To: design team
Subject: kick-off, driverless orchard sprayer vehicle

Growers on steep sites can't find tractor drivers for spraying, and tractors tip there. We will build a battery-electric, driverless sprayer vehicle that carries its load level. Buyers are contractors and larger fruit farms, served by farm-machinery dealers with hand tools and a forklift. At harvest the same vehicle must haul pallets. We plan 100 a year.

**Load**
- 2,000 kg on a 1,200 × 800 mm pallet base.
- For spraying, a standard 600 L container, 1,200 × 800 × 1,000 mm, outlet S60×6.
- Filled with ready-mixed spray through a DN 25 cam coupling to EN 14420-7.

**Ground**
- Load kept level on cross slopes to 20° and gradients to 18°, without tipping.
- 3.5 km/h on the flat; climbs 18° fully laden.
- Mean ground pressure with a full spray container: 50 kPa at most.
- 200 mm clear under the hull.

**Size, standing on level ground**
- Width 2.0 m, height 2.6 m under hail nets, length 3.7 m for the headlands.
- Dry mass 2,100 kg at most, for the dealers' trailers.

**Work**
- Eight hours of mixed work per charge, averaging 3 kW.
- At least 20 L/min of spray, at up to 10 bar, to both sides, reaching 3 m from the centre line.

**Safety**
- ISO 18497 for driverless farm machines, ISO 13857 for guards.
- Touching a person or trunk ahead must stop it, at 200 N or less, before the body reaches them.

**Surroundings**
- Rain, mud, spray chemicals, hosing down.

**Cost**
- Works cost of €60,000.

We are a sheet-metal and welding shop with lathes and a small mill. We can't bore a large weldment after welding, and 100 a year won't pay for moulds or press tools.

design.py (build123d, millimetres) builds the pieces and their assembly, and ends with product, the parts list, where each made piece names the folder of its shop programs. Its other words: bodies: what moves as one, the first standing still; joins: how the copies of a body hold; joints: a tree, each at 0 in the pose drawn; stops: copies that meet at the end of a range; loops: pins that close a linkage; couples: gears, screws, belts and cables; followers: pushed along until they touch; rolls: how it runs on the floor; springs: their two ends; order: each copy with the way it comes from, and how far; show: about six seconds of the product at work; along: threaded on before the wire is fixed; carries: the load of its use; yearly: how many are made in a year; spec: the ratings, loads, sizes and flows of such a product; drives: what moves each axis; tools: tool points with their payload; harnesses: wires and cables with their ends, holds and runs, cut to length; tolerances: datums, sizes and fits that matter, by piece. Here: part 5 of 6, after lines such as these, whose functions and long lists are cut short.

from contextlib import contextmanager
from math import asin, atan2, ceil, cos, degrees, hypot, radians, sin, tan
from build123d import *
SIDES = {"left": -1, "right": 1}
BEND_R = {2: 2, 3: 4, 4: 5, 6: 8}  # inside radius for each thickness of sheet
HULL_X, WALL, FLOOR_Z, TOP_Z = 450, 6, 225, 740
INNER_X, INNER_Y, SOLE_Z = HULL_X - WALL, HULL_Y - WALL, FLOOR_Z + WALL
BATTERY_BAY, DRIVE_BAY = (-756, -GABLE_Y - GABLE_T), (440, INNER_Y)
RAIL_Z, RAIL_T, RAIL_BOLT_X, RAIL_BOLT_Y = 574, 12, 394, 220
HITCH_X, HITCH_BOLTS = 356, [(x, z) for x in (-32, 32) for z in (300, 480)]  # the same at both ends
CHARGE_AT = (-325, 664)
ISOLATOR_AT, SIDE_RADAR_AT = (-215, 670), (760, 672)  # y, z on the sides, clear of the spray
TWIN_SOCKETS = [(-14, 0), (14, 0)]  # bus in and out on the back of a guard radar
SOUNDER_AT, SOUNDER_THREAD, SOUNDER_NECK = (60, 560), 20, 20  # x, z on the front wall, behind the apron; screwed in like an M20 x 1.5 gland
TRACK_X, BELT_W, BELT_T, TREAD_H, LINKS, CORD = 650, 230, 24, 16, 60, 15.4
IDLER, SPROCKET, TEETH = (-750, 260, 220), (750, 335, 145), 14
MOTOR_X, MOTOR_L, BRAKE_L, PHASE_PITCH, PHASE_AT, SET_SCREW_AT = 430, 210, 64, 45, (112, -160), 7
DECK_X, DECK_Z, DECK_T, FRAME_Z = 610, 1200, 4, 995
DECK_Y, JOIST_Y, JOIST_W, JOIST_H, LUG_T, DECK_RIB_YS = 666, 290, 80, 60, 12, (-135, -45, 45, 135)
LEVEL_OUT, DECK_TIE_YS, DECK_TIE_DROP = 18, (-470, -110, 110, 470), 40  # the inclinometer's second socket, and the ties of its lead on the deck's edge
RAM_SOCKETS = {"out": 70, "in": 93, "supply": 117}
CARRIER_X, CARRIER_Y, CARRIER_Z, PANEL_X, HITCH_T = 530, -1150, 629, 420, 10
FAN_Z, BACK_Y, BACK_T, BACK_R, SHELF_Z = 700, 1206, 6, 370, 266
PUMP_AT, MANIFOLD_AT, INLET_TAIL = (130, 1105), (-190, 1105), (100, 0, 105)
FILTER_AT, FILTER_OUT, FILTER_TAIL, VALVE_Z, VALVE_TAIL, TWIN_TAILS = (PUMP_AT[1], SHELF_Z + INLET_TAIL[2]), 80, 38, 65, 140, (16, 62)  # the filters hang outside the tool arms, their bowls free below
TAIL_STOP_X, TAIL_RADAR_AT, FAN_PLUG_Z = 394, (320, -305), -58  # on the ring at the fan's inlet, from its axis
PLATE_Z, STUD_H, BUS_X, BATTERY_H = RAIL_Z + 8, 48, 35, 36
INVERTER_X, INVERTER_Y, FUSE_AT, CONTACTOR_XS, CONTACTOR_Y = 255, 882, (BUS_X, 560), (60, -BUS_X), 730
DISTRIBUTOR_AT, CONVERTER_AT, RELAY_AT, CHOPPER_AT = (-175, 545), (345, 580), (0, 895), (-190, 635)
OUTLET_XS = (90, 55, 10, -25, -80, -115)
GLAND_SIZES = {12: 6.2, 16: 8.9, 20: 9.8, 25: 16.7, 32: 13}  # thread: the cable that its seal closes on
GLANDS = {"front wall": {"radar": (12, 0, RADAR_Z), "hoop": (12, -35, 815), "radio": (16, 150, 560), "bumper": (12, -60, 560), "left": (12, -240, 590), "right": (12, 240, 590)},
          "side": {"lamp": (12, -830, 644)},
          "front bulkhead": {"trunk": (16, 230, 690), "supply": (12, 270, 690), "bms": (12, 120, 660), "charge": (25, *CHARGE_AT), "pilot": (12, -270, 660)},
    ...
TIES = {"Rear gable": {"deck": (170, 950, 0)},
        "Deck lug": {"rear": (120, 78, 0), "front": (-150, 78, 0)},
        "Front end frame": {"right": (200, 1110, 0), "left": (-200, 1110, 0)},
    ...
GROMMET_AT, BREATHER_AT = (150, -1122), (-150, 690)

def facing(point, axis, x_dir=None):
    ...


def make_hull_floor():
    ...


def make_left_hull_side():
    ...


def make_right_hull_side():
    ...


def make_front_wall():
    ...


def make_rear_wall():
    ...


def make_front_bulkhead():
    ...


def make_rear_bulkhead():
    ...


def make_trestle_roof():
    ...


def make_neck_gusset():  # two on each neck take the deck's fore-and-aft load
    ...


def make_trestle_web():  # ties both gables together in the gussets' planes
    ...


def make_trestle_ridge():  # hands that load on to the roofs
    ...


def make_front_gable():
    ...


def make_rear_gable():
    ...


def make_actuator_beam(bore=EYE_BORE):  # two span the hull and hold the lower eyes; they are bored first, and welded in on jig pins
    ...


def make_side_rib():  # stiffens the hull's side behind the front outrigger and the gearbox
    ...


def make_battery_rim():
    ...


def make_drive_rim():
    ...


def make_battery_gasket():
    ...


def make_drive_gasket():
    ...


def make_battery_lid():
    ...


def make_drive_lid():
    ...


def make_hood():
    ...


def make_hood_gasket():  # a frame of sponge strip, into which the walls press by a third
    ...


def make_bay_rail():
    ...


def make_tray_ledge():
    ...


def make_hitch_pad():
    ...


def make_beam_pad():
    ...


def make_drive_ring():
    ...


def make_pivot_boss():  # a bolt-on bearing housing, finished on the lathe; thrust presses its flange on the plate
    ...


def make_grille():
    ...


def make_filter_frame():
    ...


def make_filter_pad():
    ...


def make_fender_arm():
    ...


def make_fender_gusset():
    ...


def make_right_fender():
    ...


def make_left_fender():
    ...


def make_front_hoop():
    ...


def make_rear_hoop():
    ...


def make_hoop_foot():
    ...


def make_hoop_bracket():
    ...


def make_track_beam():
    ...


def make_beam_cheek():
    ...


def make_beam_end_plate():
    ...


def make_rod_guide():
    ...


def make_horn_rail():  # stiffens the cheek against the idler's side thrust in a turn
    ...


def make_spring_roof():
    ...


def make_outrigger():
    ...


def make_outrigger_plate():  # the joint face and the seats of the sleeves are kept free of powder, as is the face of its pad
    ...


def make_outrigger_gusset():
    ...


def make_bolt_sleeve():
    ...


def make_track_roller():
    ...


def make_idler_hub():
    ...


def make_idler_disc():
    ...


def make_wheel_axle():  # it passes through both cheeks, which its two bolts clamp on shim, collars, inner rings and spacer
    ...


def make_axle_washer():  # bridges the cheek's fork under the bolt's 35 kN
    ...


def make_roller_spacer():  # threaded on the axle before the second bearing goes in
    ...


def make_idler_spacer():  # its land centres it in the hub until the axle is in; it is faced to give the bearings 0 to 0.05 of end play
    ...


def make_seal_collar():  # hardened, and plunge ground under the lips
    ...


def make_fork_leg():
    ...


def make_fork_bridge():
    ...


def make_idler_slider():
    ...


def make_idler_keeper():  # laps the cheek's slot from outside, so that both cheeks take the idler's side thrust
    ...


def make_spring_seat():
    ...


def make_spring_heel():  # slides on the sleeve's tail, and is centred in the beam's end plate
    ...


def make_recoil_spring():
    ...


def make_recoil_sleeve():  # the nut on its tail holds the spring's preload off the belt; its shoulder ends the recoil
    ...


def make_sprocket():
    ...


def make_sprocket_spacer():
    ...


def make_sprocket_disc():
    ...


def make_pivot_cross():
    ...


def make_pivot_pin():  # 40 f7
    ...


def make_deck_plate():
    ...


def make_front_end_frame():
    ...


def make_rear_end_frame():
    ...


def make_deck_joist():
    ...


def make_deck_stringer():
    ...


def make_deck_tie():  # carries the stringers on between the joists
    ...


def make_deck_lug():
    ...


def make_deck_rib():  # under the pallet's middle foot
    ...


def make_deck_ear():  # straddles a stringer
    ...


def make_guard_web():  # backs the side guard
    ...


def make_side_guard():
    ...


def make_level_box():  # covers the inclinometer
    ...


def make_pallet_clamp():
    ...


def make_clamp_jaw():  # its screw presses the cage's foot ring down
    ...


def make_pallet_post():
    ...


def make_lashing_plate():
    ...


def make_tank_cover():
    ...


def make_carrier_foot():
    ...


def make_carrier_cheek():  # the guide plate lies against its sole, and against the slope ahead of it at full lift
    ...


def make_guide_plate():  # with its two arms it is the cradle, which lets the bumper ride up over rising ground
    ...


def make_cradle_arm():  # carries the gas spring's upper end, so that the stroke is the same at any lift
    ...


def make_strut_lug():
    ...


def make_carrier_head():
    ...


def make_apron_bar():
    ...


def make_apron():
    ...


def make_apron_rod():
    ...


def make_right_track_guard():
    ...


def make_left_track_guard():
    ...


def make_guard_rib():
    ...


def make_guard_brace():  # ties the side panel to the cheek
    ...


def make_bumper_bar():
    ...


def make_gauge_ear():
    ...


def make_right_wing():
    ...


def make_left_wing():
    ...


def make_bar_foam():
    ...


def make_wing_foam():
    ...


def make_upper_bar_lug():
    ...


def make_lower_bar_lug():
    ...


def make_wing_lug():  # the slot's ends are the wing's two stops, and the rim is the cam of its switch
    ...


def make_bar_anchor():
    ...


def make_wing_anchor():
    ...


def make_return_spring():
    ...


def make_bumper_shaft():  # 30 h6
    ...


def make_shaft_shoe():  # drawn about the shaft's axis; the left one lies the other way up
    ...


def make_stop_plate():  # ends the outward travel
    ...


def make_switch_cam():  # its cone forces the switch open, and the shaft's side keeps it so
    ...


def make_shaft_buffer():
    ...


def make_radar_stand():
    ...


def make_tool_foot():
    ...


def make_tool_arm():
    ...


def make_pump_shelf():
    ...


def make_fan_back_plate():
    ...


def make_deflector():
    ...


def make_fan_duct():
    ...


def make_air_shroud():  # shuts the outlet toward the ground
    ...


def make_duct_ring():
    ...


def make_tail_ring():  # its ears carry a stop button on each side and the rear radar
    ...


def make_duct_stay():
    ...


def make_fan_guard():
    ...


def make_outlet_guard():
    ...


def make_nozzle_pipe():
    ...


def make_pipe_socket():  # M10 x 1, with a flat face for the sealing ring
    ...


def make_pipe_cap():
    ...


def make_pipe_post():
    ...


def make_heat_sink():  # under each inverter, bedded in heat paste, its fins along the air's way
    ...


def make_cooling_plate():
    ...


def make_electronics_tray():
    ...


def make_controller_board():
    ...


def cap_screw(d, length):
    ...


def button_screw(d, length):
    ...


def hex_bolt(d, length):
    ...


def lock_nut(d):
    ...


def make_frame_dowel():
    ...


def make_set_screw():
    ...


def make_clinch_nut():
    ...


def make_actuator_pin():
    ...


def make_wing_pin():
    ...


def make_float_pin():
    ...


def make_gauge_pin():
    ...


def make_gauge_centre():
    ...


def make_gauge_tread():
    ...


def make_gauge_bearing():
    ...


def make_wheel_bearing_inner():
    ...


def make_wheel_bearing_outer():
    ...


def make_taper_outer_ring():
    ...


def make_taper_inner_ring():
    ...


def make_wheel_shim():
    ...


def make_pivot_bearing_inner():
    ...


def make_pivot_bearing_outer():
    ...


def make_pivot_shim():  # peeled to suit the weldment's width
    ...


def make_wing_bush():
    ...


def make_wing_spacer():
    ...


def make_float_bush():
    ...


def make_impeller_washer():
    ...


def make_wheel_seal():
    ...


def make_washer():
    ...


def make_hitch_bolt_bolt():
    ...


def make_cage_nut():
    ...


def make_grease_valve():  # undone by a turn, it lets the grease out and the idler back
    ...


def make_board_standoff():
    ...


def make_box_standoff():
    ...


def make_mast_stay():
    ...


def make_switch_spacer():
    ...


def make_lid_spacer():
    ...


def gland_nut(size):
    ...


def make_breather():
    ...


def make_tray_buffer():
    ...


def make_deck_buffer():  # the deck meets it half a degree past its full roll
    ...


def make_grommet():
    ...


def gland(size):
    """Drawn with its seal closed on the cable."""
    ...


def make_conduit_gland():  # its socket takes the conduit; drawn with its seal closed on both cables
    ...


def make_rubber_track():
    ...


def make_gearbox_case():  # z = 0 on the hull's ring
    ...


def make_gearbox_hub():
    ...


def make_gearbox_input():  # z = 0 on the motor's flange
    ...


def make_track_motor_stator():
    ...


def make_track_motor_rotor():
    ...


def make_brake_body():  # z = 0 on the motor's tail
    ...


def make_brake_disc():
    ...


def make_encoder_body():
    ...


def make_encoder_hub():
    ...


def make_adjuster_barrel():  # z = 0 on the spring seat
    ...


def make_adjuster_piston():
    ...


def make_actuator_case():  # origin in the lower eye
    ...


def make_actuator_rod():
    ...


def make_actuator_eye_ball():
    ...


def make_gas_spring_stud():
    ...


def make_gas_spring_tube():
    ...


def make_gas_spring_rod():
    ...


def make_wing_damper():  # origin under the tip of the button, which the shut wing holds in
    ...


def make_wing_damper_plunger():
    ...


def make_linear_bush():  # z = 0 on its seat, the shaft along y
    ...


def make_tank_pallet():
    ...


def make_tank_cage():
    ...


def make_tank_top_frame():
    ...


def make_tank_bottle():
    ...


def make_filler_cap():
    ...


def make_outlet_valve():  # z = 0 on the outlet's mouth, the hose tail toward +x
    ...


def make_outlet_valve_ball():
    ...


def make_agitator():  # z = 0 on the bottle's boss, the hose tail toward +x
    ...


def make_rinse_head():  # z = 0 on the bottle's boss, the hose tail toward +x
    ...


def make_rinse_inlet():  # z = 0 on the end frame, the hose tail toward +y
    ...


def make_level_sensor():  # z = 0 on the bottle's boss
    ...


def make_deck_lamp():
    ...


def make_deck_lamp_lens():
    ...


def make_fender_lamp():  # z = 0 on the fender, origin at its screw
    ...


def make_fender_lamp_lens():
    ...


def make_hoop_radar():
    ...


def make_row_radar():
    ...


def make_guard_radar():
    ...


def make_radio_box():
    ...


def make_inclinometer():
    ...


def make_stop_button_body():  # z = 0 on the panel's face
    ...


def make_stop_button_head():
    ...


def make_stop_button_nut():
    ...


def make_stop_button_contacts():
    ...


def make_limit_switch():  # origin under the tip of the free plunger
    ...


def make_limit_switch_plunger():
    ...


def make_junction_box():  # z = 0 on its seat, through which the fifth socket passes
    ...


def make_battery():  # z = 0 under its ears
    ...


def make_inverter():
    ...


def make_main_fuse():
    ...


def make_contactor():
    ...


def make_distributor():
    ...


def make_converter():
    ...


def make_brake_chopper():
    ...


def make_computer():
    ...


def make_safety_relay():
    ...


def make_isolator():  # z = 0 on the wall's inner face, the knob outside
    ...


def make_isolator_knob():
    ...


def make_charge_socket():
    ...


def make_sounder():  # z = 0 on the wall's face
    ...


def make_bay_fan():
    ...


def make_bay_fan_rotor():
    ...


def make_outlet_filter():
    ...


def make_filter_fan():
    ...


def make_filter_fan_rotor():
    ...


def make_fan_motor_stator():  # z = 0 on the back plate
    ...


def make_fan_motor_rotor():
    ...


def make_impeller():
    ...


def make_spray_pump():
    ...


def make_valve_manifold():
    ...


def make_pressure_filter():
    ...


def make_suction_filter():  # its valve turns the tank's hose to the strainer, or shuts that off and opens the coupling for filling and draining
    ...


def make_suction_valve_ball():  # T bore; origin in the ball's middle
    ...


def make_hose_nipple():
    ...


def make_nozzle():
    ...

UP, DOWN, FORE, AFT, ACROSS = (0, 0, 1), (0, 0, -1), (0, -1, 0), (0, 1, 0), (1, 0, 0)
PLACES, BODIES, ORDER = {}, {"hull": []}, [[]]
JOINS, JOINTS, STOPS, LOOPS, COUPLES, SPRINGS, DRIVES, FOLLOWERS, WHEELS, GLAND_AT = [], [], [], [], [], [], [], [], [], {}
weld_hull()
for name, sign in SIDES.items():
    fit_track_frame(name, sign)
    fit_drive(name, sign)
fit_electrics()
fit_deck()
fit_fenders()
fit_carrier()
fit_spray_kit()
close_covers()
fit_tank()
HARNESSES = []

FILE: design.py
FREE_LENGTHS = {  # between ends and holds, run by run
    "Battery plus": [335], "Isolator link": [400, 531, 91], "Battery minus": [137, 531, 86], "Fuse link": [101], "Contactor link": [173], "Distributor link": [123],
    "Left inverter plus": [250], "Left inverter minus": [260], "Left phase U": [225], "Left phase V": [225], "Left phase W": [225], "Left feedback": [270, 155, 120, 230],
    "Right inverter plus": [475], "Right inverter minus": [615], "Right phase U": [220], "Right phase V": [220], "Right phase W": [220],
    "Right feedback": [270, 155, 120, 230], "Converter feed": [150, 150, 410], "Left actuator supply": [125, 415], "Right actuator supply": [125, 485],
    "Actuator bus": [145, 445], "Actuator link": [265, 280], "Pump supply": [515, 480], "Rear supply": [140], "Chopper leads": [400], "Fan supply": [450, 450, 227],
    "Front supply": [200, 531, 705, 280], "Relay supply": [460], "Trunk": [135, 531, 705, 285], "Inverter link": [395], "Relay loops": [440],
    "Relay touch loops": [470], "Left torque-off lead": [150], "Left coil lead": [155], "Right radar lead": [380], "Inverter bus": [315], "Left radar lead": [255],
    "Left rear stop lead": [820, 365, 410, 170], "Right rear stop lead": [560, 365, 410, 170], "Level sensor lead": [205, 380, 230, 380, 340, 340, 335],
    "Right torque-off lead": [150], "Right coil lead": [155], "Computer lead": [215], "Battery bus": [170, 185], "Charge lead": [199, 192], "Pilot lead": [205, 185],
    "Bay fan leads": [170, 215, 220], "Filter fan leads": [125, 105, 435], "Row radar lead": [290, 65], "Hoop radar and sounder leads": [340, 340, 110], "Radio lead": [320, 315],
    "Fender lamp leads": [150, 340, 185, 345, 430, 185], "Bumper lead": [185, 345], "Left front stop lead": [315, 175], "Left bumper switch lead": [275],
    "Left wing switch lead": [47, 575, 138], "Right front stop lead": [225, 175], "Right bumper switch lead": [275], "Right wing switch lead": [47, 575, 138],
    "Deck loom": [140, 490, 420, 280, 590, 330, 190, 665, 190], "Sprayer loom": [350, 155, 280, 155, 310, 475], "Pump bus": [130, 200], "Tail radar lead": [340, 300],
    "Pressure hose": [760], "Filter hose": [520], "Strainer hose": [91], "Rinse hose": [420],
    "Left section hose": [575], "Right section hose": [580, 355], "Suction hose": [1215, 625], "Return hose": [1150, 725],
}
STUD_Z = PLATE_Z + STUD_H
BUS = [("GND", "grey"), ("+24V", "red"), ("GND", "black"), ("CANH", "white"), ("CANL", "blue")]  # the first is the screen's drain wire
CORE_COLOURS = ("white", "brown", "green", "yellow", "grey", "pink", "blue", "red", "black", "violet", "grey-pink", "red-blue", "white-green", "brown-green")  # DIN 47100
FLEXING_BUS, DTP = "5x0.34 screened twisted-pair robot cable", {"amps": 25, "mm2": 4}  # DTP: the Deutsch housing with size 12 contacts
TOUCH, MUTE = ["TOUCH_A1", "TOUCH_A2", "TOUCH_B1", "TOUCH_B2"], ["MUTE_A", "MUTE_B"]


def lug(copy, d, at, out, row=UP):  # clamped by the stud's own nut, under a rubber boot
    return {"on": copy, "by": f"ring M{d}", "at": at, "out": out, "row": row}


def plug(copy, by, at, out, row=None, **more):
    """at, out and row are in the unit's own coordinates."""
    name, _, number = copy.rpartition("-")
    place = PLACES[name][int(number) - 1] * facing(at, out, row)
    return {"on": copy, "by": by, "at": list(place.position), "out": list(Plane(place).z_dir), "row": list(Plane(place).x_dir), **more}


def marked(end):
    """One of several like plugs side by side."""
    return {**end, "keyed": "coloured housing and marked sleeve"}


def header(board, ref):
    return marked({"board": f"Controller board-{1 if board == 'rear' else 2}", "ref": ref})


def radar_socket(n, k):
    return marked(plug(f"Guard radar-{n}", "M12 5", (*TWIN_SOCKETS[k], -16), DOWN))


def threaded(end):
    """The housing goes on after the wires have passed their gland."""
    return {**end, "fitted_in_place": True}


def through(wall, name):
    copy, place = GLAND_AT[wall, name]
    return {"by": copy, "at": list((place * Pos(Z=7)).position), "along": list(Plane(place).z_dir)}


def tie(copy, name, height):
    """height: of the loom's middle over the piece's underside."""
    piece, _, number = copy.rpartition("-")
    u, v, angle = TIES[piece][name]
    place = PLACES[piece][int(number) - 1] * Pos(u, v, height) * Rot(Z=angle)
    return {"tie": copy, "at": list(place.position), "along": list(Plane(place).x_dir)}


def harness(name, after, ends, holds, runs, wires=(), cables=(), cover=None, covered=1):
    """A run names its ends and holds in turn, with the points that the fitter leads it through. cover: of so many last runs as are covered."""
    lengths, laid = iter(FREE_LENGTHS.get(name, ())), []
    for run in runs:
        via = [entry for item in run[:-1] for entry in ([item, next(lengths, 0)] if isinstance(item, str) else [list(item)])] + [run[-1]]
        laid.append({"via": via, "cover": cover} if cover and run in runs[-covered:] else via)
    HARNESSES.append({"name": name, "after": after, "ends": ends, "holds": holds, "runs": laid, "wires": list(wires), "cables": list(cables)})


def link(name, after, a, b, way=(), wire=None, cable=None):
    """One wire, cable or hose from a to b, by way of holds and points."""
    holds = {f"h{k}": item for k, item in enumerate(way) if isinstance(item, dict)}
    run = ["a", *(f"h{k}" if isinstance(item, dict) else item for k, item in enumerate(way)), "b"]
    harness(name, after, {"a": a, "b": b}, holds, [run], [[wire[0], "a.1", "b.1", *wire[1:]]] if wire else [], [{**cable, "from": "a", "to": "b"}] if cable else [])


def cable(kind, gland_size, nets, amps):
    """Pin to like pin; the first two cores carry the current."""
    return {"kind": kind, "d": GLAND_SIZES[gland_size], "cores": [[net, str(k), str(k), colour, amps if k < 3 else 0.05] for k, (net, colour) in enumerate(nets, 1)]}


def bus_cable(amps, kind="5x0.34 screened twisted-pair cable"):
    return {"kind": kind, "d": GLAND_SIZES[12], "cores": [[net, str(k), str(k), colour, amps if k in (2, 3) else 0.05] for k, (net, colour) in enumerate(BUS, 1)]}


def signal_cable(kind, gland_size, nets, amps=0.05):
    return cable(kind, gland_size, list(zip(nets, CORE_COLOURS)), amps)


def between(a, b, lead, first_pin=1):
    """A cable of a branched harness; at a, its cores lie from first_pin on."""
    return {**lead, "from": a, "to": b, "cores": [[net, str(int(pin) + first_pin - 1), *rest] for net, pin, *rest in lead["cores"]]}


def stop_nets(*stages):
    return [f"STOP_{channel}{k}" for channel in "AB" for k in stages]


def wire_power():
    after = GLAND_AT["right", "lamp"][0]
    pack_y, rail_y = sum(BATTERY_BAY) / 2 + 200, DISTRIBUTOR_AT[1]
    plus, minus, poles = ("120 mm2 silicone red", 339), ("120 mm2 silicone black", 339), [("+48V", "red"), ("BAT-", "black")]

    def main(copy, x, y, out):
        return lug(copy, 10, (x, y, STUD_Z), out)

    def outlet(k):
        return lug("Distributor-1", 8, (DISTRIBUTOR_AT[0] + OUTLET_XS[k], rail_y + 26, STUD_Z), AFT)

    def branch(by, x, **more):
        return threaded(marked(plug("Distributor-1", by, (x, -17, STUD_H + 6), UP, **more)))

    def isolator(k):
        return lug("Isolator-1", 10, (INNER_X - 68, ISOLATOR_AT[0] + k * BUS_X, ISOLATOR_AT[1] + 4), (-1, 0, 0))

    def contactor(n, k):
        return main(f"Contactor-{n}", CONTACTOR_XS[n - 1], CONTACTOR_Y + 22 * k, (0, k, 0))

    link("Battery plus", after, main("Battery-1", BUS_X, pack_y, ACROSS), isolator(-1), wire=("BAT+", *plus))
    link("Isolator link", after, isolator(1), threaded(main("Main fuse-1", BUS_X, FUSE_AT[1] - 32, FORE)), [through("front gable", "plus"), through("rear bulkhead", "plus")], ("SWITCHED+", *plus))
    link("Battery minus", after, main("Battery-1", -BUS_X, pack_y, AFT), threaded(main("Distributor-1", -BUS_X, rail_y - 22, FORE)), [through("front gable", "minus"), through("rear bulkhead", "minus")], ("BAT-", *minus))
    link("Fuse link", after, main("Main fuse-1", BUS_X, FUSE_AT[1] + 32, AFT), contactor(1, -1), wire=("FUSED+", *plus))
    link("Contactor link", after, contactor(1, 1), contactor(2, 1), wire=("LINK+", *plus))
    link("Distributor link", after, contactor(2, -1), main("Distributor-1", -BUS_X, rail_y + 22, AFT), wire=("+48V", *plus))
    feeds = {"left": [(2, []), (5, [])], "right": [(1, [(-85, 665, 662), (60, 670, 675), (150, 735, 660)]), (0, [(-45, 635, 668), (150, 640, 675), (320, 700, 660)])]}
    for n, (side, s) in enumerate(SIDES.items(), 1):
        inverter, title = f"Inverter-{n}", side.title()
        stud = [lug(inverter, 8, (s * (INVERTER_X + k * PHASE_PITCH), INVERTER_Y - 47, STUD_Z), FORE) for k in range(-2, 3)]
        for (k, way), end, pole, (net, colour) in zip(feeds[side], (stud[0], stud[4]), ("plus", "minus"), poles):
            link(f"{title} inverter {pole}", after, outlet(k), end, way, (net, f"35 mm2 silicone {colour}", 112))
        for k, phase in enumerate("UVW", -1):
            terminal = lug(f"Track motor stator-{n}", 8, (s * (MOTOR_X + PHASE_AT[1] + k * PHASE_PITCH), SPROCKET[0], SPROCKET[1] + PHASE_AT[0]), UP, (0, s, 0))
            link(f"{title} phase {phase}", after, stud[k + 2], terminal, wire=(f"{side[0].upper()}{phase}", "35 mm2 silicone orange", 110))
        signals = [("+5V", "red"), ("0V", "black"), ("SIN", "white"), ("COS", "green")]
        harness(f"{title} feedback", after,
                {"inverter": marked(plug(inverter, "Deutsch 8", (-s * 70, -10, 62), UP)), "encoder": marked(plug(f"Encoder body-{n}", "M12 4", (0, 41, 18), AFT)),
                 "brake": marked(plug(f"Brake body-{n}", "M12 4", (0, 82, 45), AFT)), "winding": plug(f"Track motor stator-{n}", "lead", (s * 14, 86, 12 - MOTOR_L), (s, 0, 0))},
                {"fork": {"at": (s * 140, 780, 560), "along": DOWN}}, [["inverter", (s * 170, 840, 715), (s * 145, 785, 680), "fork", "encoder"], ["fork", "brake"], ["fork", (s * 190, 820, 450), "winding"]],
                cables=[{**between("inverter", "encoder", cable("4x0.34 screened cable", 12, signals, 0.1)), "d": 5},
                        {**between("inverter", "brake", cable("2x0.5 cable", 12, [("BRAKE+", "brown"), ("BRAKE-", "blue")], 1.7), 5), "d": 5},
                        {**between("inverter", "winding", signal_cable("2x0.5 cable", 12, ["TEMP+", "TEMP-"]), 7), "d": 5}])
    harness("Converter feed", after, {"tap": plug("Contactor-1", "spade 6.3", (28, -13, 24), ACROSS), "minus": plug("Distributor-1", "spade 6.3", (104, -17, STUD_H + 6), UP),
                                      "converter": plug("Converter-1", "Superseal 2", (0, 60, 24), AFT)},
            {"fork": tie("Cooling plate-1", "feed", 12)}, [["tap", (150, 690, 610), "fork", (320, 695, 606), "converter"], ["minus", (0, 560, 700), (100, 640, 640), "fork"]],
            [["TAP+", "tap.1", "converter.1", "1.5 mm2 flex red", 7], ["BAT-", "minus.1", "converter.2", "1.5 mm2 flex black", 7]])
    harness("Chopper leads", after, {"bus": plug("Distributor-1", "SB50", (-5, -17, STUD_H + 6), UP), "chopper": plug("Brake chopper-1", "lead", (65, -40, 28), FORE)}, {},
            [["bus", (-150, 590, 715), (-125, 720, 660), "chopper"]], [[net, f"bus.{k}", f"chopper.{k}", f"16 mm2 silicone {colour}", 5] for k, (net, colour) in enumerate(poles, 1)])
    after = "Pivot cross-1"

    def ram(n, socket):
        return marked(plug(f"Actuator case-{n}", "M12 power 4" if socket == "supply" else "M12 5", (-137, 0, RAM_SOCKETS[socket]), (-1, 0, 0)))

    for n, (side, s) in enumerate(SIDES.items(), 1):
        link(f"{side.title()} actuator supply", after, branch("Deutsch 2", GLANDS["rear bulkhead"][side][1] - DISTRIBUTOR_AT[0], **DTP), ram(n, "supply"),
             [through("rear bulkhead", side), (s * 50 - 40, 320, 560)], cable=cable("2x2.5 robot cable", 16, poles, 13))
    link("Actuator bus", after, threaded(header("rear", "J4")), ram(2, "in"), [through("rear bulkhead", "rams"), (90, 330, 560), (100, 290, 420)], cable=bus_cable(0.1, FLEXING_BUS))
    link("Actuator link", after, ram(2, "out"), ram(1, "in"), [tie("Hull floor-1", "rams", WALL + 4)], cable=bus_cable(0.05, FLEXING_BUS))
    after = "Valve manifold-1"
    hood = plug("Fan motor stator-1", "heavy-duty 2", (28, 0, FAN_PLUG_Z), ACROSS, UP, amps=100, mm2=35)  # IP67, with a 100 A module; the conduit is screwed into it
    harness("Fan supply", after, {"plus": threaded(outlet(3)), "minus": threaded(outlet(4)), "fan": hood}, {"gland": through("rear wall", "conduit")},
            [*([pole, (DISTRIBUTOR_AT[0] + OUTLET_XS[k], 760, 680), "gland"] for pole, k in (("plus", 3), ("minus", 4))), ["gland", "fan"]],
            [[net, f"{pole}.1", f"fan.{k}", f"25 mm2 silicone {colour}", 65] for k, pole, (net, colour) in zip((1, 2), ("plus", "minus"), poles)], cover="conduit 23")
    link("Pump supply", after, branch("Deutsch 2", -120, **DTP), plug("Spray pump-1", "Deutsch 2", (-100, 0, 135), UP, **DTP),
         [(-295, 620, 705), through("rear wall", "pump"), (-200, 1075, 620)], cable=cable("2x4 cable", 20, poles, 17))


def wire_control():
    after = GLAND_AT["right", "lamp"][0]
    walls, supply = ("rear bulkhead", "front gable", "front bulkhead"), cable("2x1.0 cable", 12, [("VIN", "red"), ("GND", "black")], 4)
    bus = [net for net, _ in BUS]

    def converter(x, y):
        return marked(plug("Converter-1", "Deutsch 2", (x, y, 46), UP))

    def relay(pins, at, out=UP):
        return marked(plug("Safety relay-1", f"pluggable 3.81 {pins}", at, out))

    def inverter(n, pins, x, y):
        return marked(plug(f"Inverter-{n}", f"Deutsch {pins}", (x, y, 62), UP))

    link("Rear supply", after, converter(-16, -45), header("rear", "J1"), cable=supply)
    link("Front supply", after, converter(16, -45), threaded(header("front", "J1")), [(330, 505, 715), *(through(wall, "supply") for wall in walls)], cable=supply)
    link("Relay supply", after, converter(-16, 40), relay(2, (45, -20, 50)), [(270, 690, 715), (110, 820, 705)], cable=supply)
    link("Trunk", after, header("rear", "J2"), threaded(header("front", "J2")), [through(wall, "trunk") for wall in walls],
         cable=signal_cable("14x0.25 screened twisted-pair cable", 16, ["GND", *bus[2:], *stop_nets(1, 4), *TOUCH, *MUTE]))
    link("Right radar lead", after, header("rear", "J3"), radar_socket(2, 0), [(200, 630, 705), (295, 730, 700)], cable=bus_cable(0.65))
    link("Inverter bus", after, radar_socket(2, 1), inverter(2, 6, -60, 48), [(310, 790, 695), (220, 880, 722)], cable=bus_cable(0.5))
    link("Inverter link", after, inverter(2, 6, -90, 48), inverter(1, 6, 90, 48), [(0, 940, 715)], cable=bus_cable(0.3))
    link("Left radar lead", after, inverter(1, 6, -60, 48), radar_socket(1, 0), [(-318, 870, 722), (-335, 790, 690)], cable=bus_cable(0.2))
    link("Relay loops", after, header("rear", "J7"), relay(12, (-10, -20, 50)), [(115, 640, 700), (20, 810, 710)], cable=signal_cable("12x0.34 screened twisted-pair cable", 16, [*bus, *stop_nets(3, 4), *MUTE]))
    link("Relay touch loops", after, header("rear", "J12"), relay(4, (-60, -20, 50)), [(90, 610, 695), (-35, 820, 700)], cable=signal_cable("4x0.5 cable", 12, TOUCH))
    for n, (side, s) in enumerate(SIDES.items(), 1):
        link(f"{side.title()} torque-off lead", after, relay(4, (s * 65, 10, 50)), inverter(n, 4, -s * 90, 20),
             cable=signal_cable("4x0.5 cable", 12, [f"BRAKE_FEED{n}", "GND", f"STO_A{n}", f"STO_B{n}"], 1.7))
        link(f"{side.title()} coil lead", after, relay(4, (s * 70, -35, 24), FORE), marked(plug(f"Contactor-{3 - n}", "Superseal 4", (28, 7, 24), ACROSS)),
             cable=signal_cable("4x0.5 cable", 12, [f"COIL{n}", "GND", f"TEST{n}", f"MIRROR{n}"], 0.25))
    link("Computer lead", after, header("front", "J3"), plug("Computer-1", "M12 5", (85, 0, 35), ACROSS), [(-20, -845, 610)], cable=bus_cable(1.7))
    link("Battery bus", after, threaded(header("front", "J6")), plug("Battery-1", "M12 5", (120, -120, 86), FORE), [through("front bulkhead", "bms")], cable=bus_cable(0.1))
    link("Charge lead", after, plug("Charge socket-1", "lead", (0, 0, -40), DOWN), threaded(plug("Battery-1", "SB50", (CHARGE_AT[0], -120, CHARGE_AT[1] - RAIL_Z), FORE)),
         [through("front bulkhead", "charge")], cable=cable("2x16 cable", 25, [("CHARGE+", "red"), ("BAT-", "black")], 45))
    link("Pilot lead", after, plug("Charge socket-1", "lead", (15, 0, -40), DOWN), threaded(plug("Battery-1", "M12 4", (-270, -120, 86), FORE)),
         [through("front bulkhead", "pilot")], cable=signal_cable("2x0.5 cable", 12, ["PILOT1", "PILOT2"]))
    for title, bay, hold, way, lead, amps, cover in (("Bay fan", "front", tie("Electronics tray-1", "fans", 7), [], ((-38, 54, 25), UP), 0.17, None),
                                                     ("Filter fan", "rear", tie("Cooling plate-1", "fans", 12), [(260, 461, 580), (-50, 458, 555)], ((80, 111, -20), AFT), 0.42, "sleeve")):  # over the plate's edge
        harness(f"{title} leads", after, {"board": header(bay, "J9"), **{side: plug(f"{title}-{n}", "lead", *lead) for n, side in enumerate(SIDES, 1)}},
                {"tie": hold}, [["board", "tie", "right"], ["tie", *way, "left"]],
                [[net, f"board.{2 * n + k}", f"{side}.{k}", f"0.5 mm2 flex {colour}", amps] for n, side in enumerate(SIDES) for k, net, colour in ((1, "+24V", "red"), (2, "OUT4", "black"))],
                cover=cover, covered=2)

def wire_outside():
    after = "Valve manifold-1"

    def lamp_cable(output, amps):
        return cable("2x0.5 robot cable", 12, [("+24V", "brown"), (output, "blue")], amps)

    link("Row radar lead", after, threaded(header("front", "J4")), plug("Row radar-1", "M12 5", (0, 0, -12), DOWN), [through("front wall", "radar")], cable=bus_cable(0.4))
    harness("Hoop radar and sounder leads", after,
            {"board": threaded(header("front", "J5")), "radar": plug("Hoop radar-1", "M12 5", (0, -56, 25), FORE), "sounder": threaded(plug("Sounder-1", "pluggable 3.81 2", (0, 0, -SOUNDER_NECK), DOWN))},
            {"gland": through("front wall", "hoop")}, [["board", "gland", (-35, -1075, 880), "radar"], ["board", "sounder"]],
            [["+24V", "board.6", "sounder.1", "0.5 mm2 flex red", 0.04], ["OUT1", "board.7", "sounder.2", "0.5 mm2 flex black", 0.04]], [between("board", "radar", bus_cable(0.2))])
    link("Radio lead", after, threaded(header("front", "J7")), plug("Radio box-1", "M12 12", (100, -87, 12), FORE),
         [(50, -860, 625), through("front wall", "radio"), (*GROMMET_AT, CARRIER_Z - 10), (*GROMMET_AT, CARRIER_Z + 20)],
         cable=signal_cable("12x0.34 screened twisted-pair cable", 16, [*(net for net, _ in BUS), *stop_nets(3, 4), *MUTE], 0.25))
    harness("Fender lamp leads", GLAND_AT["right", "lamp"][0], {"board": threaded(header("front", "J8")), **{side: threaded(plug(f"Fender lamp-{n}", "M12 4", (0, -13, 44), AFT, after=after)) for n, side in enumerate(SIDES, 1)}},
            {"tray": tie("Electronics tray-1", "lamps", 10), "far": tie("Electronics tray-1", "left", 7), **{f"{side} gland": through(side, "lamp") for side in SIDES}},
            [["board", "tray", "right gland", "right"], ["tray", (40, -800, 530), "far", (-175, -810, 610), "left gland", "left"]],
            cables=[between("board", side, lamp_cable("OUT2", 0.42), 2 + s) for side, s in SIDES.items()])
    link("Bumper lead", after, threaded(header("front", "J12")), plug("Junction box-1", "M12 4", (0, 0, -18), DOWN), [through("front wall", "bumper"), (-60, -1095, 480)], cable=signal_cable("4x0.5 robot cable", 12, TOUCH))
    for n, (side, s) in enumerate(SIDES.items(), 1):
        inside = [(280, 600, 700), (325, 800, 715)] if s > 0 else [(60, 580, 715), (-250, 740, 718), (-345, 880, 705)]
        link(f"{side.title()} rear stop lead", after, threaded(header("rear", f"J{9 + n}")), plug(f"Stop button contacts-{n + 2}", "M12 4", (0, 0, -57), DOWN, exit=DOWN),
             [*inside, through("rear wall", side), (s * 325, 1055, 600), (s * 325, 1150, 470), through("back plate", side), (s * 350, 1450, 450), tie("Tail ring-1", side, -4)],
             cable=signal_cable("4x0.5 cable", 12, stop_nets(n, n + 1)))
        link(f"{side.title()} front stop lead", after, threaded(header("front", f"J{9 + n}")), plug(f"Stop button contacts-{n}", "M12 4", (0, 0, -57), DOWN, AFT, exit=(-s, 0, 0)),
             [through("front wall", side)], cable=signal_cable("4x0.5 cable", 12, stop_nets(n, n + 1)))
        slack = [tie("Guide plate-1", side, -4), (s * 195, -1250, 220), (s * 160, -1480, 200), tie(f"Lower bar lug-{n}", "loop", 3 + 7 * s)]
        for part, k, y, way in (("bumper", n, -20, []), ("wing", n + 2, 20, slack)):
            link(f"{side.title()} {part} switch lead", after, marked(plug("Junction box-1", "M12 4", (s * 45, y, 13), (s, 0, 0))), plug(f"Limit switch-{k}", "lead", (-71, 0, 9), (-1, 0, 0)), way,
                 cable=signal_cable("4x0.5 robot cable", 12, [f"{net}_{k}" for net in TOUCH]))
    harness("Deck loom", after, {"board": threaded(header("rear", "J5")), "level": marked(plug("Inclinometer-1", "M12 5", (0, 0, -16), DOWN)), **{side: plug(f"Deck lamp-{n}", "M12 4", (0, 0, -16), DOWN) for n, side in enumerate(SIDES, 1)}},
            {"gland": through("rear bulkhead", "deck"), "gable": tie("Rear gable-1", "deck", -7), "rear": tie("Deck lug-2", "rear", LUG_T + 7), "front": tie("Deck lug-2", "front", LUG_T + 7),
             "near": tie("Front end frame-1", "right", -7), "far": tie("Front end frame-1", "left", -4)},
            [["board", "gland", (250, 250, 830), "gable", (90, 190, 980), (100, 235, 1090), "rear", "front", (120, -JOIST_Y, 1115), "near", (400, -570, 1115), "level"], ["near", (270, -580, 1085), "right"], ["front", (90, -JOIST_Y, 1110), (-110, -610, 1110), "far", (-270, -580, 1085), "left"]],
            cables=[between("board", "level", bus_cable(0.1, FLEXING_BUS)), *(between("board", side, lamp_cable("OUT1", 0.75), 7 + s) for side, s in SIDES.items())])
    fan_in, fan_out = (marked(plug("Fan motor stator-1", "M12 5", (-40, y, -31), (-1, 0, 0))) for y in (12, -12))
    harness("Sprayer loom", after, {"board": header("rear", "J6"), "fan": threaded(fan_in), "valves": threaded(plug("Valve manifold-1", "Deutsch 6", (2, 0, 112), UP))},
            {"fork": {"at": (270, 860, 705), "along": AFT}, "fan gland": through("rear wall", "fan"), "valve gland": through("rear wall", "valves"), "plate": tie("Fan back plate-1", "valves", BACK_T + 4)},
            [["board", (225, 680, 700), "fork", "fan gland", "fan"], ["fork", "valve gland", (240, 1160, 670), "plate", (100, 1180, 480), (-80, 1160, 470), "valves"]],
            cables=[between("board", "fan", bus_cable(0.3)), between("board", "valves", signal_cable("5x0.5 cable", 12, ["+24V", "OUT2", "OUT3", "PRESSURE", "GND"], 0.85), 6)])
    pump_in, pump_out = (marked(plug("Spray pump-1", "M12 5", (x, 0, 135), UP)) for x in (-55, -28))
    link("Pump bus", after, fan_out, pump_in, [tie("Fan back plate-1", "bus", BACK_T + 4)], cable=bus_cable(0.25))
    link("Tail radar lead", after, pump_out, threaded(radar_socket(3, 1)), [(170, 1140, 490), (290, 1145, 410), through("back plate", "radar")], cable=bus_cable(0.2))
    x, z = DECK_X - DECK_T - 4, DECK_Z - DECK_T - BEND_R[DECK_T] - DECK_TIE_DROP
    edge = [{"tie": "Deck plate-1", "at": [x, y, z], "along": AFT} for y in DECK_TIE_YS]
    link("Level sensor lead", "Level sensor-1", threaded(marked(plug("Inclinometer-1", "M12 5", (LEVEL_OUT, 0, -16), DOWN))), plug("Level sensor-1", "M12 5", (0, 0, 62), UP),
         [edge[0], (x - 15, -JOIST_Y, 1125), *edge[1:3], (x - 15, JOIST_Y, 1125), edge[3], (540, 630, 1115), tie("Rear end frame-1", "level", DECK_T + 4), (190, 600, 1110), through("deck", "level"), (100, 765, 1230)],
         cable=bus_cable(0.05))


def lay_hoses():  # each hose is pushed over its tail and held by a stainless worm-drive clip
    after, pressure, suction = "Valve manifold-1", {"kind": "black braided PVC hose 15x10", "d": 15}, {"kind": "black spiral PVC hose 25x19", "d": 25}
    feed = {"kind": "black braided PVC hose 22x16", "d": 22}
    inlet, outlet = (plug("Pressure filter-1", "fitting", (FILTER_OUT, s * TWIN_TAILS[0], TWIN_TAILS[1]), UP) for s in (1, -1))
    link("Pressure hose", after, plug("Spray pump-1", "fitting", (33, 0, 170), UP), inlet, [(60, 1060, 550), (-200, 1050, 550), (-HITCH_X, 1090, 535)], cable=feed)
    link("Filter hose", after, outlet, plug(after, "fitting", (75, 0, 90), UP), [(-HITCH_X, 1124, 535), (-220, 1145, 530)], cable=feed)
    link("Strainer hose", after, plug("Suction filter-1", "fitting", (-FILTER_TAIL, 0, 0), (-1, 0, 0)), plug("Spray pump-1", "fitting", INLET_TAIL, ACROSS), cable=suction)
    for n, (side, x, way) in enumerate((("Left", -75, []), ("Right", 40, [(-140, 1110, 680), tie("Fan back plate-1", "section", BACK_T + 8), (180, 1090, 830)])), 1):
        link(f"{side} section hose", after, plug(after, "fitting", (x, 0, 90), UP), plug(f"Hose nipple-{n}", "fitting", (0, 0, 54), UP), way, cable=pressure)
    link("Suction hose", "Outlet valve-1", plug("Outlet valve-1", "fitting", (45, 0, 98), ACROSS), plug("Suction filter-1", "fitting", (FILTER_OUT, 0, VALVE_TAIL), UP),
         [(-290, 790, 1270), (-390, 950, 1070), (-260, 1110, 900), tie("Fan back plate-1", "hose", BACK_T + 13), (250, 1135, 790), (400, 1105, 720)], cable=suction)
    link("Rinse hose", "Rinse head-1", plug("Rinse head-1", "fitting", (45, 0, 46), ACROSS), plug("Rinse inlet-1", "fitting", (0, 45, 28), AFT), [(-440, 690, 1350)], cable=pressure)
    link("Return hose", "Agitator-1", plug("Agitator-1", "fitting", (45, 0, 98), ACROSS), plug(after, "fitting", (108, 0, 90), UP),
         [(420, 790, 1310), (450, 950, 1110), (280, 1130, 960), tie("Fan back plate-1", "return", BACK_T + 10), (-110, 1090, 800), (-80, 1080, 600)], cable={"kind": "black braided PVC hose 19x13", "d": 19})


wire_power()
wire_control()
wire_outside()
lay_hoses()


def placed(name, piece):
    return [place * piece for place in PLACES[name]]


if __name__ == "__main__":
    assembly = Compound(children=[
        *placed("Hull floor", make_hull_floor()),  # Hull floor
        *placed("Front gable", make_front_gable()),  # Front gable
        *placed("Rear gable", make_rear_gable()),  # Rear gable
        *placed("Pivot boss", make_pivot_boss()),  # Pivot boss
        *placed("Neck gusset", make_neck_gusset()),  # Neck gusset
        *placed("Trestle web", make_trestle_web()),  # Trestle web
        *placed("Trestle ridge", make_trestle_ridge()),  # Trestle ridge
        *placed("Front bulkhead", make_front_bulkhead()),  # Front bulkhead
        *placed("Rear bulkhead", make_rear_bulkhead()),  # Rear bulkhead
        *placed("Left hull side", make_left_hull_side()),  # Left hull side
        *placed("Right hull side", make_right_hull_side()),  # Right hull side
        *placed("Actuator beam", make_actuator_beam()),  # Actuator beam
        *placed("Tray ledge", make_tray_ledge()),  # Tray ledge
        *placed("Side rib", make_side_rib()),  # Side rib
        *placed("Bay rail", make_bay_rail()),  # Bay rail
        *placed("Beam pad", make_beam_pad()),  # Beam pad
        *placed("Drive ring", make_drive_ring()),  # Drive ring
        *placed("Fender arm", make_fender_arm()),  # Fender arm
        *placed("Fender gusset", make_fender_gusset()),  # Fender gusset
        *placed("Trestle roof", make_trestle_roof()),  # Trestle roof
        *placed("Front wall", make_front_wall()),  # Front wall
        *placed("Rear wall", make_rear_wall()),  # Rear wall
        *placed("Hitch pad", make_hitch_pad()),  # Hitch pad
        *placed("Battery rim", make_battery_rim()),  # Battery rim
        *placed("Drive rim", make_drive_rim()),  # Drive rim
        *placed("Track beam", make_track_beam()),  # Track beam
        *placed("Beam end plate", make_beam_end_plate()),  # Beam end plate
        *placed("Beam cheek", make_beam_cheek()),  # Beam cheek
        *placed("Rod guide", make_rod_guide()),  # Rod guide
        *placed("Spring roof", make_spring_roof()),  # Spring roof
        *placed("Horn rail", make_horn_rail()),  # Horn rail
        *placed("Outrigger", make_outrigger()),  # Outrigger
        *placed("Outrigger plate", make_outrigger_plate()),  # Outrigger plate
        *placed("Outrigger gusset", make_outrigger_gusset()),  # Outrigger gusset
        *placed("Spring seat", make_spring_seat()),  # Spring seat
        *placed("Recoil sleeve", make_recoil_sleeve()),  # Recoil sleeve
        *placed("Recoil spring", make_recoil_spring()),  # Recoil spring
        *placed("Spring heel", make_spring_heel()),  # Spring heel
        *placed("Cage nut", make_cage_nut()),  # Cage nut
        *placed("Adjuster barrel", make_adjuster_barrel()),  # Adjuster barrel
        *placed("Adjuster piston", make_adjuster_piston()),  # Adjuster piston
        *placed("Grease valve", make_grease_valve()),  # Grease valve
        *placed("Hex bolt M12x45", hex_bolt(12, 45)),  # Hex bolt M12x45
        *placed("Fork bridge", make_fork_bridge()),  # Fork bridge
        *placed("Fork leg", make_fork_leg()),  # Fork leg
        *placed("Idler hub", make_idler_hub()),  # Idler hub
        *placed("Idler disc", make_idler_disc()),  # Idler disc
        *placed("Idler spacer", make_idler_spacer()),  # Idler spacer
        *placed("Idler bearing inner", make_taper_inner_ring()),  # Idler bearing inner
        *placed("Idler bearing outer", make_taper_outer_ring()),  # Idler bearing outer
        *placed("Wheel bearing inner", make_wheel_bearing_inner()),  # Wheel bearing inner
        *placed("Wheel bearing outer", make_wheel_bearing_outer()),  # Wheel bearing outer
        *placed("Wheel seal", make_wheel_seal()),  # Wheel seal
        *placed("Seal collar", make_seal_collar()),  # Seal collar
        *placed("Wheel shim", make_wheel_shim()),  # Wheel shim
        *placed("Wheel axle", make_wheel_axle()),  # Wheel axle
        *placed("Idler slider", make_idler_slider()),  # Idler slider
        *placed("Idler keeper", make_idler_keeper()),  # Idler keeper
        *placed("Axle washer", make_axle_washer()),  # Axle washer
        *placed("Hex bolt M12x25", hex_bolt(12, 25)),  # Hex bolt M12x25
        *placed("Track roller", make_track_roller()),  # Track roller
        *placed("Roller spacer", make_roller_spacer()),  # Roller spacer
        *placed("Bolt sleeve", make_bolt_sleeve()),  # Bolt sleeve
        *placed("Hex bolt M16x70", hex_bolt(16, 70)),  # Hex bolt M16x70
        *placed("Frame dowel", make_frame_dowel()),  # Frame dowel
        *placed("Gearbox case", make_gearbox_case()),  # Gearbox case
        *placed("Gearbox hub", make_gearbox_hub()),  # Gearbox hub
        *placed("Gearbox input", make_gearbox_input()),  # Gearbox input
        *placed("Cap screw M12x30", cap_screw(12, 30)),  # Cap screw M12x30
        *placed("Sprocket disc", make_sprocket_disc()),  # Sprocket disc
        *placed("Sprocket spacer", make_sprocket_spacer()),  # Sprocket spacer
        *placed("Sprocket", make_sprocket()),  # Sprocket
        *placed("Cap screw M12x120", cap_screw(12, 120)),  # Cap screw M12x120
        *placed("Track motor stator", make_track_motor_stator()),  # Track motor stator
        *placed("Track motor rotor", make_track_motor_rotor()),  # Track motor rotor
        *placed("Cap screw M8x25", cap_screw(8, 25)),  # Cap screw M8x25
        *placed("Brake body", make_brake_body()),  # Brake body
        *placed("Brake disc", make_brake_disc()),  # Brake disc
        *placed("Cap screw M6x80", cap_screw(6, 80)),  # Cap screw M6x80
        *placed("Encoder body", make_encoder_body()),  # Encoder body
        *placed("Encoder hub", make_encoder_hub()),  # Encoder hub
        *placed("Set screw", make_set_screw()),  # Set screw
        *placed("Cap screw M5x12", cap_screw(5, 12)),  # Cap screw M5x12
        *placed("Rubber track", make_rubber_track()),  # Rubber track
        *placed("Filter fan", make_filter_fan()),  # Filter fan
        *placed("Filter fan rotor", make_filter_fan_rotor()),  # Filter fan rotor
        *placed("Outlet filter", make_outlet_filter()),  # Outlet filter
        *placed("Cooling plate", make_cooling_plate()),  # Cooling plate
        *placed("Heat sink", make_heat_sink()),  # Heat sink
        *placed("Brake chopper", make_brake_chopper()),  # Brake chopper
        *placed("Guard radar", make_guard_radar()),  # Guard radar
        *placed("Hex bolt M12x20", hex_bolt(12, 20)),  # Hex bolt M12x20
        *placed("Inverter", make_inverter()),  # Inverter
        *placed("Main fuse", make_main_fuse()),  # Main fuse
        *placed("Contactor", make_contactor()),  # Contactor
        *placed("Distributor", make_distributor()),  # Distributor
        *placed("Converter", make_converter()),  # Converter
        *placed("Safety relay", make_safety_relay()),  # Safety relay
        *placed("Cap screw M5x16", cap_screw(5, 16)),  # Cap screw M5x16
        *placed("Board standoff", make_board_standoff()),  # Board standoff
        *placed("Controller board", make_controller_board()),  # Controller board
        *placed("Cap screw M3x6", cap_screw(3, 6)),  # Cap screw M3x6
        *placed("Stop button body", make_stop_button_body()),  # Stop button body
        *placed("Stop button head", make_stop_button_head()),  # Stop button head
        *placed("Stop button nut", make_stop_button_nut()),  # Stop button nut
        *placed("Stop button contacts", make_stop_button_contacts()),  # Stop button contacts
        *placed("Tray buffer", make_tray_buffer()),  # Tray buffer
        *placed("Electronics tray", make_electronics_tray()),  # Electronics tray
        *placed("Computer", make_computer()),  # Computer
        *placed("Cap screw M5x20", cap_screw(5, 20)),  # Cap screw M5x20
        *placed("Lock nut M5", lock_nut(5)),  # Lock nut M5
        *placed("Button screw M6x12", button_screw(6, 12)),  # Button screw M6x12
        *placed("Bay fan", make_bay_fan()),  # Bay fan
        *placed("Bay fan rotor", make_bay_fan_rotor()),  # Bay fan rotor
        *placed("Filter frame", make_filter_frame()),  # Filter frame
        *placed("Filter pad", make_filter_pad()),  # Filter pad
        *placed("Grille", make_grille()),  # Grille
        *placed("Cap screw M4x50", cap_screw(4, 50)),  # Cap screw M4x50
        *placed("Lock nut M4", lock_nut(4)),  # Lock nut M4
        *placed("Charge socket", make_charge_socket()),  # Charge socket
        *placed("Sounder", make_sounder()),  # Sounder
        *placed("Battery", make_battery()),  # Battery
        *placed("Isolator", make_isolator()),  # Isolator
        *placed("Isolator knob", make_isolator_knob()),  # Isolator knob
        *placed("Gland M12", gland(12)),  # Gland M12
        *placed("Gland M16", gland(16)),  # Gland M16
        *placed("Gland nut M16", gland_nut(16)),  # Gland nut M16
        *placed("Gland nut M12", gland_nut(12)),  # Gland nut M12
        *placed("Gland M25", gland(25)),  # Gland M25
        *placed("Gland nut M25", gland_nut(25)),  # Gland nut M25
        *placed("Gland M32", gland(32)),  # Gland M32
        *placed("Gland nut M32", gland_nut(32)),  # Gland nut M32
        *placed("Gland M20", gland(20)),  # Gland M20
        *placed("Conduit gland", make_conduit_gland()),  # Conduit gland
        *placed("Breather", make_breather()),  # Breather
        *placed("Battery gasket", make_battery_gasket()),  # Battery gasket
        *placed("Lid spacer", make_lid_spacer()),  # Lid spacer
        *placed("Drive gasket", make_drive_gasket()),  # Drive gasket
        *placed("Actuator case", make_actuator_case()),  # Actuator case
        *placed("Actuator rod", make_actuator_rod()),  # Actuator rod
        *placed("Actuator eye ball", make_actuator_eye_ball()),  # Actuator eye ball
        *placed("Actuator pin", make_actuator_pin()),  # Actuator pin
        *placed("Lock nut M16", lock_nut(16)),  # Lock nut M16
        *placed("Deck buffer", make_deck_buffer()),  # Deck buffer
        *placed("Pivot bearing inner", make_pivot_bearing_inner()),  # Pivot bearing inner
        *placed("Pivot bearing outer", make_pivot_bearing_outer()),  # Pivot bearing outer
        *placed("Pivot shim", make_pivot_shim()),  # Pivot shim
        *placed("Pivot cross", make_pivot_cross()),  # Pivot cross
        *placed("Pivot pin", make_pivot_pin()),  # Pivot pin
        *placed("Cap screw M12x60", cap_screw(12, 60)),  # Cap screw M12x60
        *placed("Deck plate", make_deck_plate()),  # Deck plate
        *placed("Deck joist", make_deck_joist()),  # Deck joist
        *placed("Deck stringer", make_deck_stringer()),  # Deck stringer
        *placed("Deck rib", make_deck_rib()),  # Deck rib
        *placed("Deck lug", make_deck_lug()),  # Deck lug
        *placed("Deck tie", make_deck_tie()),  # Deck tie
        *placed("Deck ear", make_deck_ear()),  # Deck ear
        *placed("Guard web", make_guard_web()),  # Guard web
        *placed("Pallet post", make_pallet_post()),  # Pallet post
        *placed("Front end frame", make_front_end_frame()),  # Front end frame
        *placed("Rear end frame", make_rear_end_frame()),  # Rear end frame
        *placed("Lashing plate", make_lashing_plate()),  # Lashing plate
        *placed("Side guard", make_side_guard()),  # Side guard
        *placed("Button screw M6x16", button_screw(6, 16)),  # Button screw M6x16
        *placed("Lock nut M6", lock_nut(6)),  # Lock nut M6
        *placed("Deck lamp", make_deck_lamp()),  # Deck lamp
        *placed("Deck lamp lens", make_deck_lamp_lens()),  # Deck lamp lens
        *placed("Inclinometer", make_inclinometer()),  # Inclinometer
        *placed("Box standoff", make_box_standoff()),  # Box standoff
        *placed("Level box", make_level_box()),  # Level box
        *placed("Rinse inlet", make_rinse_inlet()),  # Rinse inlet
        *placed("Left fender", make_left_fender()),  # Left fender
        *placed("Button screw M8x16", button_screw(8, 16)),  # Button screw M8x16
        *placed("Fender lamp", make_fender_lamp()),  # Fender lamp
        *placed("Fender lamp lens", make_fender_lamp_lens()),  # Fender lamp lens
        *placed("Cap screw M8x20", cap_screw(8, 20)),  # Cap screw M8x20
        *placed("Right fender", make_right_fender()),  # Right fender
        *placed("Front hoop", make_front_hoop()),  # Front hoop
        *placed("Hoop foot", make_hoop_foot()),  # Hoop foot
        *placed("Hoop bracket", make_hoop_bracket()),  # Hoop bracket
        *placed("Hoop radar", make_hoop_radar()),  # Hoop radar
        *placed("Rear hoop", make_rear_hoop()),  # Rear hoop
        *placed("Carrier cheek", make_carrier_cheek()),  # Carrier cheek
        *placed("Apron bar", make_apron_bar()),  # Apron bar
        *placed("Carrier foot", make_carrier_foot()),  # Carrier foot
        *placed("Carrier head", make_carrier_head()),  # Carrier head
        *placed("Guard brace", make_guard_brace()),  # Guard brace
        *placed("Guard rib", make_guard_rib()),  # Guard rib
        *placed("Left track guard", make_left_track_guard()),  # Left track guard
        *placed("Right track guard", make_right_track_guard()),  # Right track guard
        *placed("Grommet", make_grommet()),  # Grommet
        *placed("Guide plate", make_guide_plate()),  # Guide plate
        *placed("Cradle arm", make_cradle_arm()),  # Cradle arm
        *placed("Float bush", make_float_bush()),  # Float bush
        *placed("Linear bush", make_linear_bush()),  # Linear bush
        *placed("Switch spacer", make_switch_spacer()),  # Switch spacer
        *placed("Limit switch", make_limit_switch()),  # Limit switch
        *placed("Limit switch plunger", make_limit_switch_plunger()),  # Limit switch plunger
        *placed("Cap screw M4x45", cap_screw(4, 45)),  # Cap screw M4x45
        *placed("Junction box", make_junction_box()),  # Junction box
        *placed("Bumper bar", make_bumper_bar()),  # Bumper bar
        *placed("Bar foam", make_bar_foam()),  # Bar foam
        *placed("Lower bar lug", make_lower_bar_lug()),  # Lower bar lug
        *placed("Upper bar lug", make_upper_bar_lug()),  # Upper bar lug
        *placed("Bar anchor", make_bar_anchor()),  # Bar anchor
        *placed("Strut lug", make_strut_lug()),  # Strut lug
        *placed("Gauge ear", make_gauge_ear()),  # Gauge ear
        *placed("Gauge wheel centre", make_gauge_centre()),  # Gauge wheel centre
        *placed("Gauge wheel tread", make_gauge_tread()),  # Gauge wheel tread
        *placed("Gauge wheel bush", make_gauge_bearing()),  # Gauge wheel bush
        *placed("Gauge pin", make_gauge_pin()),  # Gauge pin
        *placed("Cap screw M4x25", cap_screw(4, 25)),  # Cap screw M4x25
        *placed("Wing damper", make_wing_damper()),  # Wing damper
        *placed("Wing damper plunger", make_wing_damper_plunger()),  # Wing damper plunger
        *placed("Left wing", make_left_wing()),  # Left wing
        *placed("Wing foam", make_wing_foam()),  # Wing foam
        *placed("Wing lug", make_wing_lug()),  # Wing lug
        *placed("Wing anchor", make_wing_anchor()),  # Wing anchor
        *placed("Wing bush", make_wing_bush()),  # Wing bush
        *placed("Wing spacer", make_wing_spacer()),  # Wing spacer
        *placed("Wing pin", make_wing_pin()),  # Wing pin
        *placed("Lock nut M10", lock_nut(10)),  # Lock nut M10
        *placed("Return spring", make_return_spring()),  # Return spring
        *placed("Shaft shoe", make_shaft_shoe()),  # Shaft shoe
        *placed("Bumper shaft", make_bumper_shaft()),  # Bumper shaft
        *placed("Cap screw M8x40", cap_screw(8, 40)),  # Cap screw M8x40
        *placed("Shaft buffer", make_shaft_buffer()),  # Shaft buffer
        *placed("Cap screw M8x65", cap_screw(8, 65)),  # Cap screw M8x65
        *placed("Lock nut M8", lock_nut(8)),  # Lock nut M8
        *placed("Right wing", make_right_wing()),  # Right wing
        *placed("Stop plate", make_stop_plate()),  # Stop plate
        *placed("Switch cam", make_switch_cam()),  # Switch cam
        *placed("Cap screw M8x35", cap_screw(8, 35)),  # Cap screw M8x35
        *placed("Gas spring stud", make_gas_spring_stud()),  # Gas spring stud
        *placed("Gas spring tube", make_gas_spring_tube()),  # Gas spring tube
        *placed("Gas spring rod", make_gas_spring_rod()),  # Gas spring rod
        *placed("Float pin", make_float_pin()),  # Float pin
        *placed("Washer", make_washer()),  # Washer
        *placed("Hitch bolt", make_hitch_bolt_bolt()),  # Hitch bolt
        *placed("Lock nut M12", lock_nut(12)),  # Lock nut M12
        *placed("Hex bolt M12x30", hex_bolt(12, 30)),  # Hex bolt M12x30
        *placed("Radar stand", make_radar_stand()),  # Radar stand
        *placed("Row radar", make_row_radar()),  # Row radar
        *placed("Radio box", make_radio_box()),  # Radio box
        *placed("Mast stay", make_mast_stay()),  # Mast stay
        *placed("Fan back plate", make_fan_back_plate()),  # Fan back plate
        *placed("Air shroud", make_air_shroud()),  # Air shroud
        *placed("Pump shelf", make_pump_shelf()),  # Pump shelf
        *placed("Tool arm", make_tool_arm()),  # Tool arm
        *placed("Tool foot", make_tool_foot()),  # Tool foot
        *placed("Fan motor stator", make_fan_motor_stator()),  # Fan motor stator
        *placed("Fan motor rotor", make_fan_motor_rotor()),  # Fan motor rotor
        *placed("Deflector", make_deflector()),  # Deflector
        *placed("Nozzle pipe", make_nozzle_pipe()),  # Nozzle pipe
        *placed("Pipe cap", make_pipe_cap()),  # Pipe cap
        *placed("Pipe post", make_pipe_post()),  # Pipe post
        *placed("Pipe socket", make_pipe_socket()),  # Pipe socket
        *placed("Nozzle", make_nozzle()),  # Nozzle
        *placed("Hose nipple", make_hose_nipple()),  # Hose nipple
        *placed("Fan duct", make_fan_duct()),  # Fan duct
        *placed("Duct ring", make_duct_ring()),  # Duct ring
        *placed("Tail ring", make_tail_ring()),  # Tail ring
        *placed("Outlet guard", make_outlet_guard()),  # Outlet guard
        *placed("Duct stay", make_duct_stay()),  # Duct stay
        *placed("Impeller", make_impeller()),  # Impeller
        *placed("Impeller washer", make_impeller_washer()),  # Impeller washer
        *placed("Fan guard", make_fan_guard()),  # Fan guard
        *placed("Pressure filter", make_pressure_filter()),  # Pressure filter
        *placed("Suction filter", make_suction_filter()),  # Suction filter
        *placed("Suction valve ball", make_suction_valve_ball()),  # Suction valve ball
        *placed("Spray pump", make_spray_pump()),  # Spray pump
        *placed("Valve manifold", make_valve_manifold()),  # Valve manifold
        *placed("Apron", make_apron()),  # Apron
        *placed("Apron rod", make_apron_rod()),  # Apron rod
        *placed("Battery lid", make_battery_lid()),  # Battery lid
        *placed("Drive lid", make_drive_lid()),  # Drive lid
        *placed("Hood", make_hood()),  # Hood
        *placed("Hood gasket", make_hood_gasket()),  # Hood gasket
        *placed("Tank pallet", make_tank_pallet()),  # Tank pallet
        *placed("Tank cage", make_tank_cage()),  # Tank cage
        *placed("Tank top frame", make_tank_top_frame()),  # Tank top frame
        *placed("Tank bottle", make_tank_bottle()),  # Tank bottle
        *placed("Filler cap", make_filler_cap()),  # Filler cap
        *placed("Pallet clamp", make_pallet_clamp()),  # Pallet clamp
        *placed("Clamp jaw", make_clamp_jaw()),  # Clamp jaw
        *placed("Cap screw M8x30", cap_screw(8, 30)),  # Cap screw M8x30
        *placed("Outlet valve", make_outlet_valve()),  # Outlet valve
        *placed("Outlet valve ball", make_outlet_valve_ball()),  # Outlet valve ball
        *placed("Agitator", make_agitator()),  # Agitator
        *placed("Rinse head", make_rinse_head()),  # Rinse head
        *placed("Level sensor", make_level_sensor()),  # Level sensor
        *placed("Tank cover", make_tank_cover()),  # Tank cover
        *placed("Clinch nut", make_clinch_nut()),  # Clinch nut
        *placed("Cap screw M6x16", cap_screw(6, 16)),  # Cap screw M6x16
    ])


def spraying(distance):
    """The drives after so many millimetres along the row."""
    turn = degrees(distance / (SPROCKET[2] + CORD))
    return {"roll": distance, "left sprocket": turn, "right sprocket": turn, "fan": 3 * distance}
